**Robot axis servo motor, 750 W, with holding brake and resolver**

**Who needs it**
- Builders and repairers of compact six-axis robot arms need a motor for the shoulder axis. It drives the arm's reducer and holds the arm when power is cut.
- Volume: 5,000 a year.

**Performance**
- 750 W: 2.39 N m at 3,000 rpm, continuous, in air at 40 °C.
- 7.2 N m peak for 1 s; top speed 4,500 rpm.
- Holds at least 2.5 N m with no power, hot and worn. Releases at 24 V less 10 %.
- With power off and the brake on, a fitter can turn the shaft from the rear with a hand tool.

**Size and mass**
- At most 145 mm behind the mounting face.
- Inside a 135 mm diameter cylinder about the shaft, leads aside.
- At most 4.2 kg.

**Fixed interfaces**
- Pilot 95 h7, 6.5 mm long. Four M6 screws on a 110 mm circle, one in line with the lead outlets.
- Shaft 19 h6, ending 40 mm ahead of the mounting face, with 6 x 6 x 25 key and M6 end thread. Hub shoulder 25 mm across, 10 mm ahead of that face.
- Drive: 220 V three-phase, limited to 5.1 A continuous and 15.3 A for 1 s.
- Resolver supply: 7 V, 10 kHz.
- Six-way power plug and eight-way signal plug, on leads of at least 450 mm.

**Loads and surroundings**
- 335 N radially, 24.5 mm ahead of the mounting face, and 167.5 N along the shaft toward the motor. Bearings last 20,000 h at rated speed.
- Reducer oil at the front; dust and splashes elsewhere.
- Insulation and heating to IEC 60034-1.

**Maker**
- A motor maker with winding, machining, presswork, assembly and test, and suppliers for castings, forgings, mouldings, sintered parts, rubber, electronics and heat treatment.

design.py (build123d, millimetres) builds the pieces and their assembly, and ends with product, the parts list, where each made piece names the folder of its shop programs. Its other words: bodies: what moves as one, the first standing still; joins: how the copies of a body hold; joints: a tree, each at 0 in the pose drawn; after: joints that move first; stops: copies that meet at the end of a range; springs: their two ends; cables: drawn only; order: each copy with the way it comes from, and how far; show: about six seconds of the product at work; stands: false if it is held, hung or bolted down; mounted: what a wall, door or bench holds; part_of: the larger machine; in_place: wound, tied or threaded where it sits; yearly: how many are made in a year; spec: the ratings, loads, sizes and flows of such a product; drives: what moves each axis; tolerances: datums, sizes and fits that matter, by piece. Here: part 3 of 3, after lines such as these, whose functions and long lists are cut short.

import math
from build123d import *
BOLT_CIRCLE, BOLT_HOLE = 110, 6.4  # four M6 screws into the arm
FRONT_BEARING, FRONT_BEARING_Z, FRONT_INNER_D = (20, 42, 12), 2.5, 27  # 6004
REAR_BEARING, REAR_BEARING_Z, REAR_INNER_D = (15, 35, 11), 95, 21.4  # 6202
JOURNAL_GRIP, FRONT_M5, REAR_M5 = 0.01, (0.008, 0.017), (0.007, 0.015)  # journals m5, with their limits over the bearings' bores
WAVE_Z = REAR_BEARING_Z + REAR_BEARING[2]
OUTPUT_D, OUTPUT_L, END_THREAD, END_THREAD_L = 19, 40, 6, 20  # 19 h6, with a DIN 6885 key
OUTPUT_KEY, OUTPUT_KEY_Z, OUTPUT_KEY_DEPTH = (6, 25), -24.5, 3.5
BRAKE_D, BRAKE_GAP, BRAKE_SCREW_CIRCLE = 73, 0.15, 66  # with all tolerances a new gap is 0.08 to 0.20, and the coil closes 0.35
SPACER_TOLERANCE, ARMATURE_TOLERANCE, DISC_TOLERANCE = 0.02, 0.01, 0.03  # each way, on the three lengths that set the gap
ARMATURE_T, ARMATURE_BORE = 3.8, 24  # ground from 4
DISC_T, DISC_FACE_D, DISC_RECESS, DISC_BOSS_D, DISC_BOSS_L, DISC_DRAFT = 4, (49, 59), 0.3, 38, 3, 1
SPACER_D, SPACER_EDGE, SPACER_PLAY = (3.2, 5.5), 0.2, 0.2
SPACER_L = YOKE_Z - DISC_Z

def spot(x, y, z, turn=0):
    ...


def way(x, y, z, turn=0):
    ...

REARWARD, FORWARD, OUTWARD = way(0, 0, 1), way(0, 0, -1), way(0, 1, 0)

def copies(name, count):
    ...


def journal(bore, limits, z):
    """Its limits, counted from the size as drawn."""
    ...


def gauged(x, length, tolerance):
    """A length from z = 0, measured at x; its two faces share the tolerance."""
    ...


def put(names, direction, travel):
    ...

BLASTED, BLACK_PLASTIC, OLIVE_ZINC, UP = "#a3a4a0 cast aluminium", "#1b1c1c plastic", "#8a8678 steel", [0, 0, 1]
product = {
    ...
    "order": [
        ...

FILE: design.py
        # Each lead comes with its bush, sleeves and crimped plugs already on it, and the phases are soldered before their cover closes; here these follow one by one
        put("Brake plug-1", OUTWARD, 20), put("Power bush-1", OUTWARD, 15), put("Power cover-1", OUTWARD, 20), put(copies("Power cover screw", 2), OUTWARD, 25),
        put("Signal gasket-1", OUTWARD, 10), put("Resolver plug-1", OUTWARD, 10), put("Signal bush-1", OUTWARD, 15), put("Signal cover-1", OUTWARD, 15),
        put(copies("Signal cover screw", 2), OUTWARD, 20),
        put("Shaft seal-1", FORWARD, 45), put("Pilot O-ring-1", FORWARD, 10), put("Output key-1", OUTWARD, 10),
        put("Rating label-1", way(1, 0, 0), 10), put("Warning label-1", REARWARD, 10),
        {"put": ["Outlet sleeve-1", "Power sleeve-1", "Signal sleeve-1"], "in_place": "threaded"}, put("Power plug-1", [1, 0, 0], 30), put("Signal plug-1", UP, 15), put(copies("Plug tag", 2), UP, 3),
    ],
    "show": [
        {"move": {"brake": BRAKE_GAP}, "seconds": 0.5},
        {"move": {"shaft": 1080}, "seconds": 2.5},
        {"move": {"shaft": 0}, "seconds": 2.5},
        {"move": {"brake": 0}, "seconds": 0.5},
    ],
    "tolerances": {
        "Shaft": {"features": [journal(FRONT_BEARING[0], FRONT_M5, FRONT_BEARING_Z), journal(REAR_BEARING[0], REAR_M5, WAVE_Z)]},
        "Brake spacer": gauged(sum(SPACER_D) / 4, SPACER_L, SPACER_TOLERANCE),
        "Armature": gauged(sum(DISC_FACE_D) / 4, ARMATURE_T, ARMATURE_TOLERANCE),
        "Friction disc": gauged(sum(DISC_FACE_D) / 4, DISC_T, DISC_TOLERANCE),
    },
    "spec": {
        "grams": 3700, "volts": 220, "watts": 750,
        "mates": [["Front housing-1", f"PCD {BOLT_CIRCLE}"]],
        "loads": [{"on": "Shaft-1", "newtons": 335, "way": [0, 0, -1], "at": spot(0, 0, OUTPUT_KEY_Z)}, {"on": "Shaft-1", "newtons": 167.5, "way": REARWARD, "at": spot(0, 0, -OUTPUT_L)},
                  {"joint": "shaft", "newton_metres": 7.2}],
    },
}
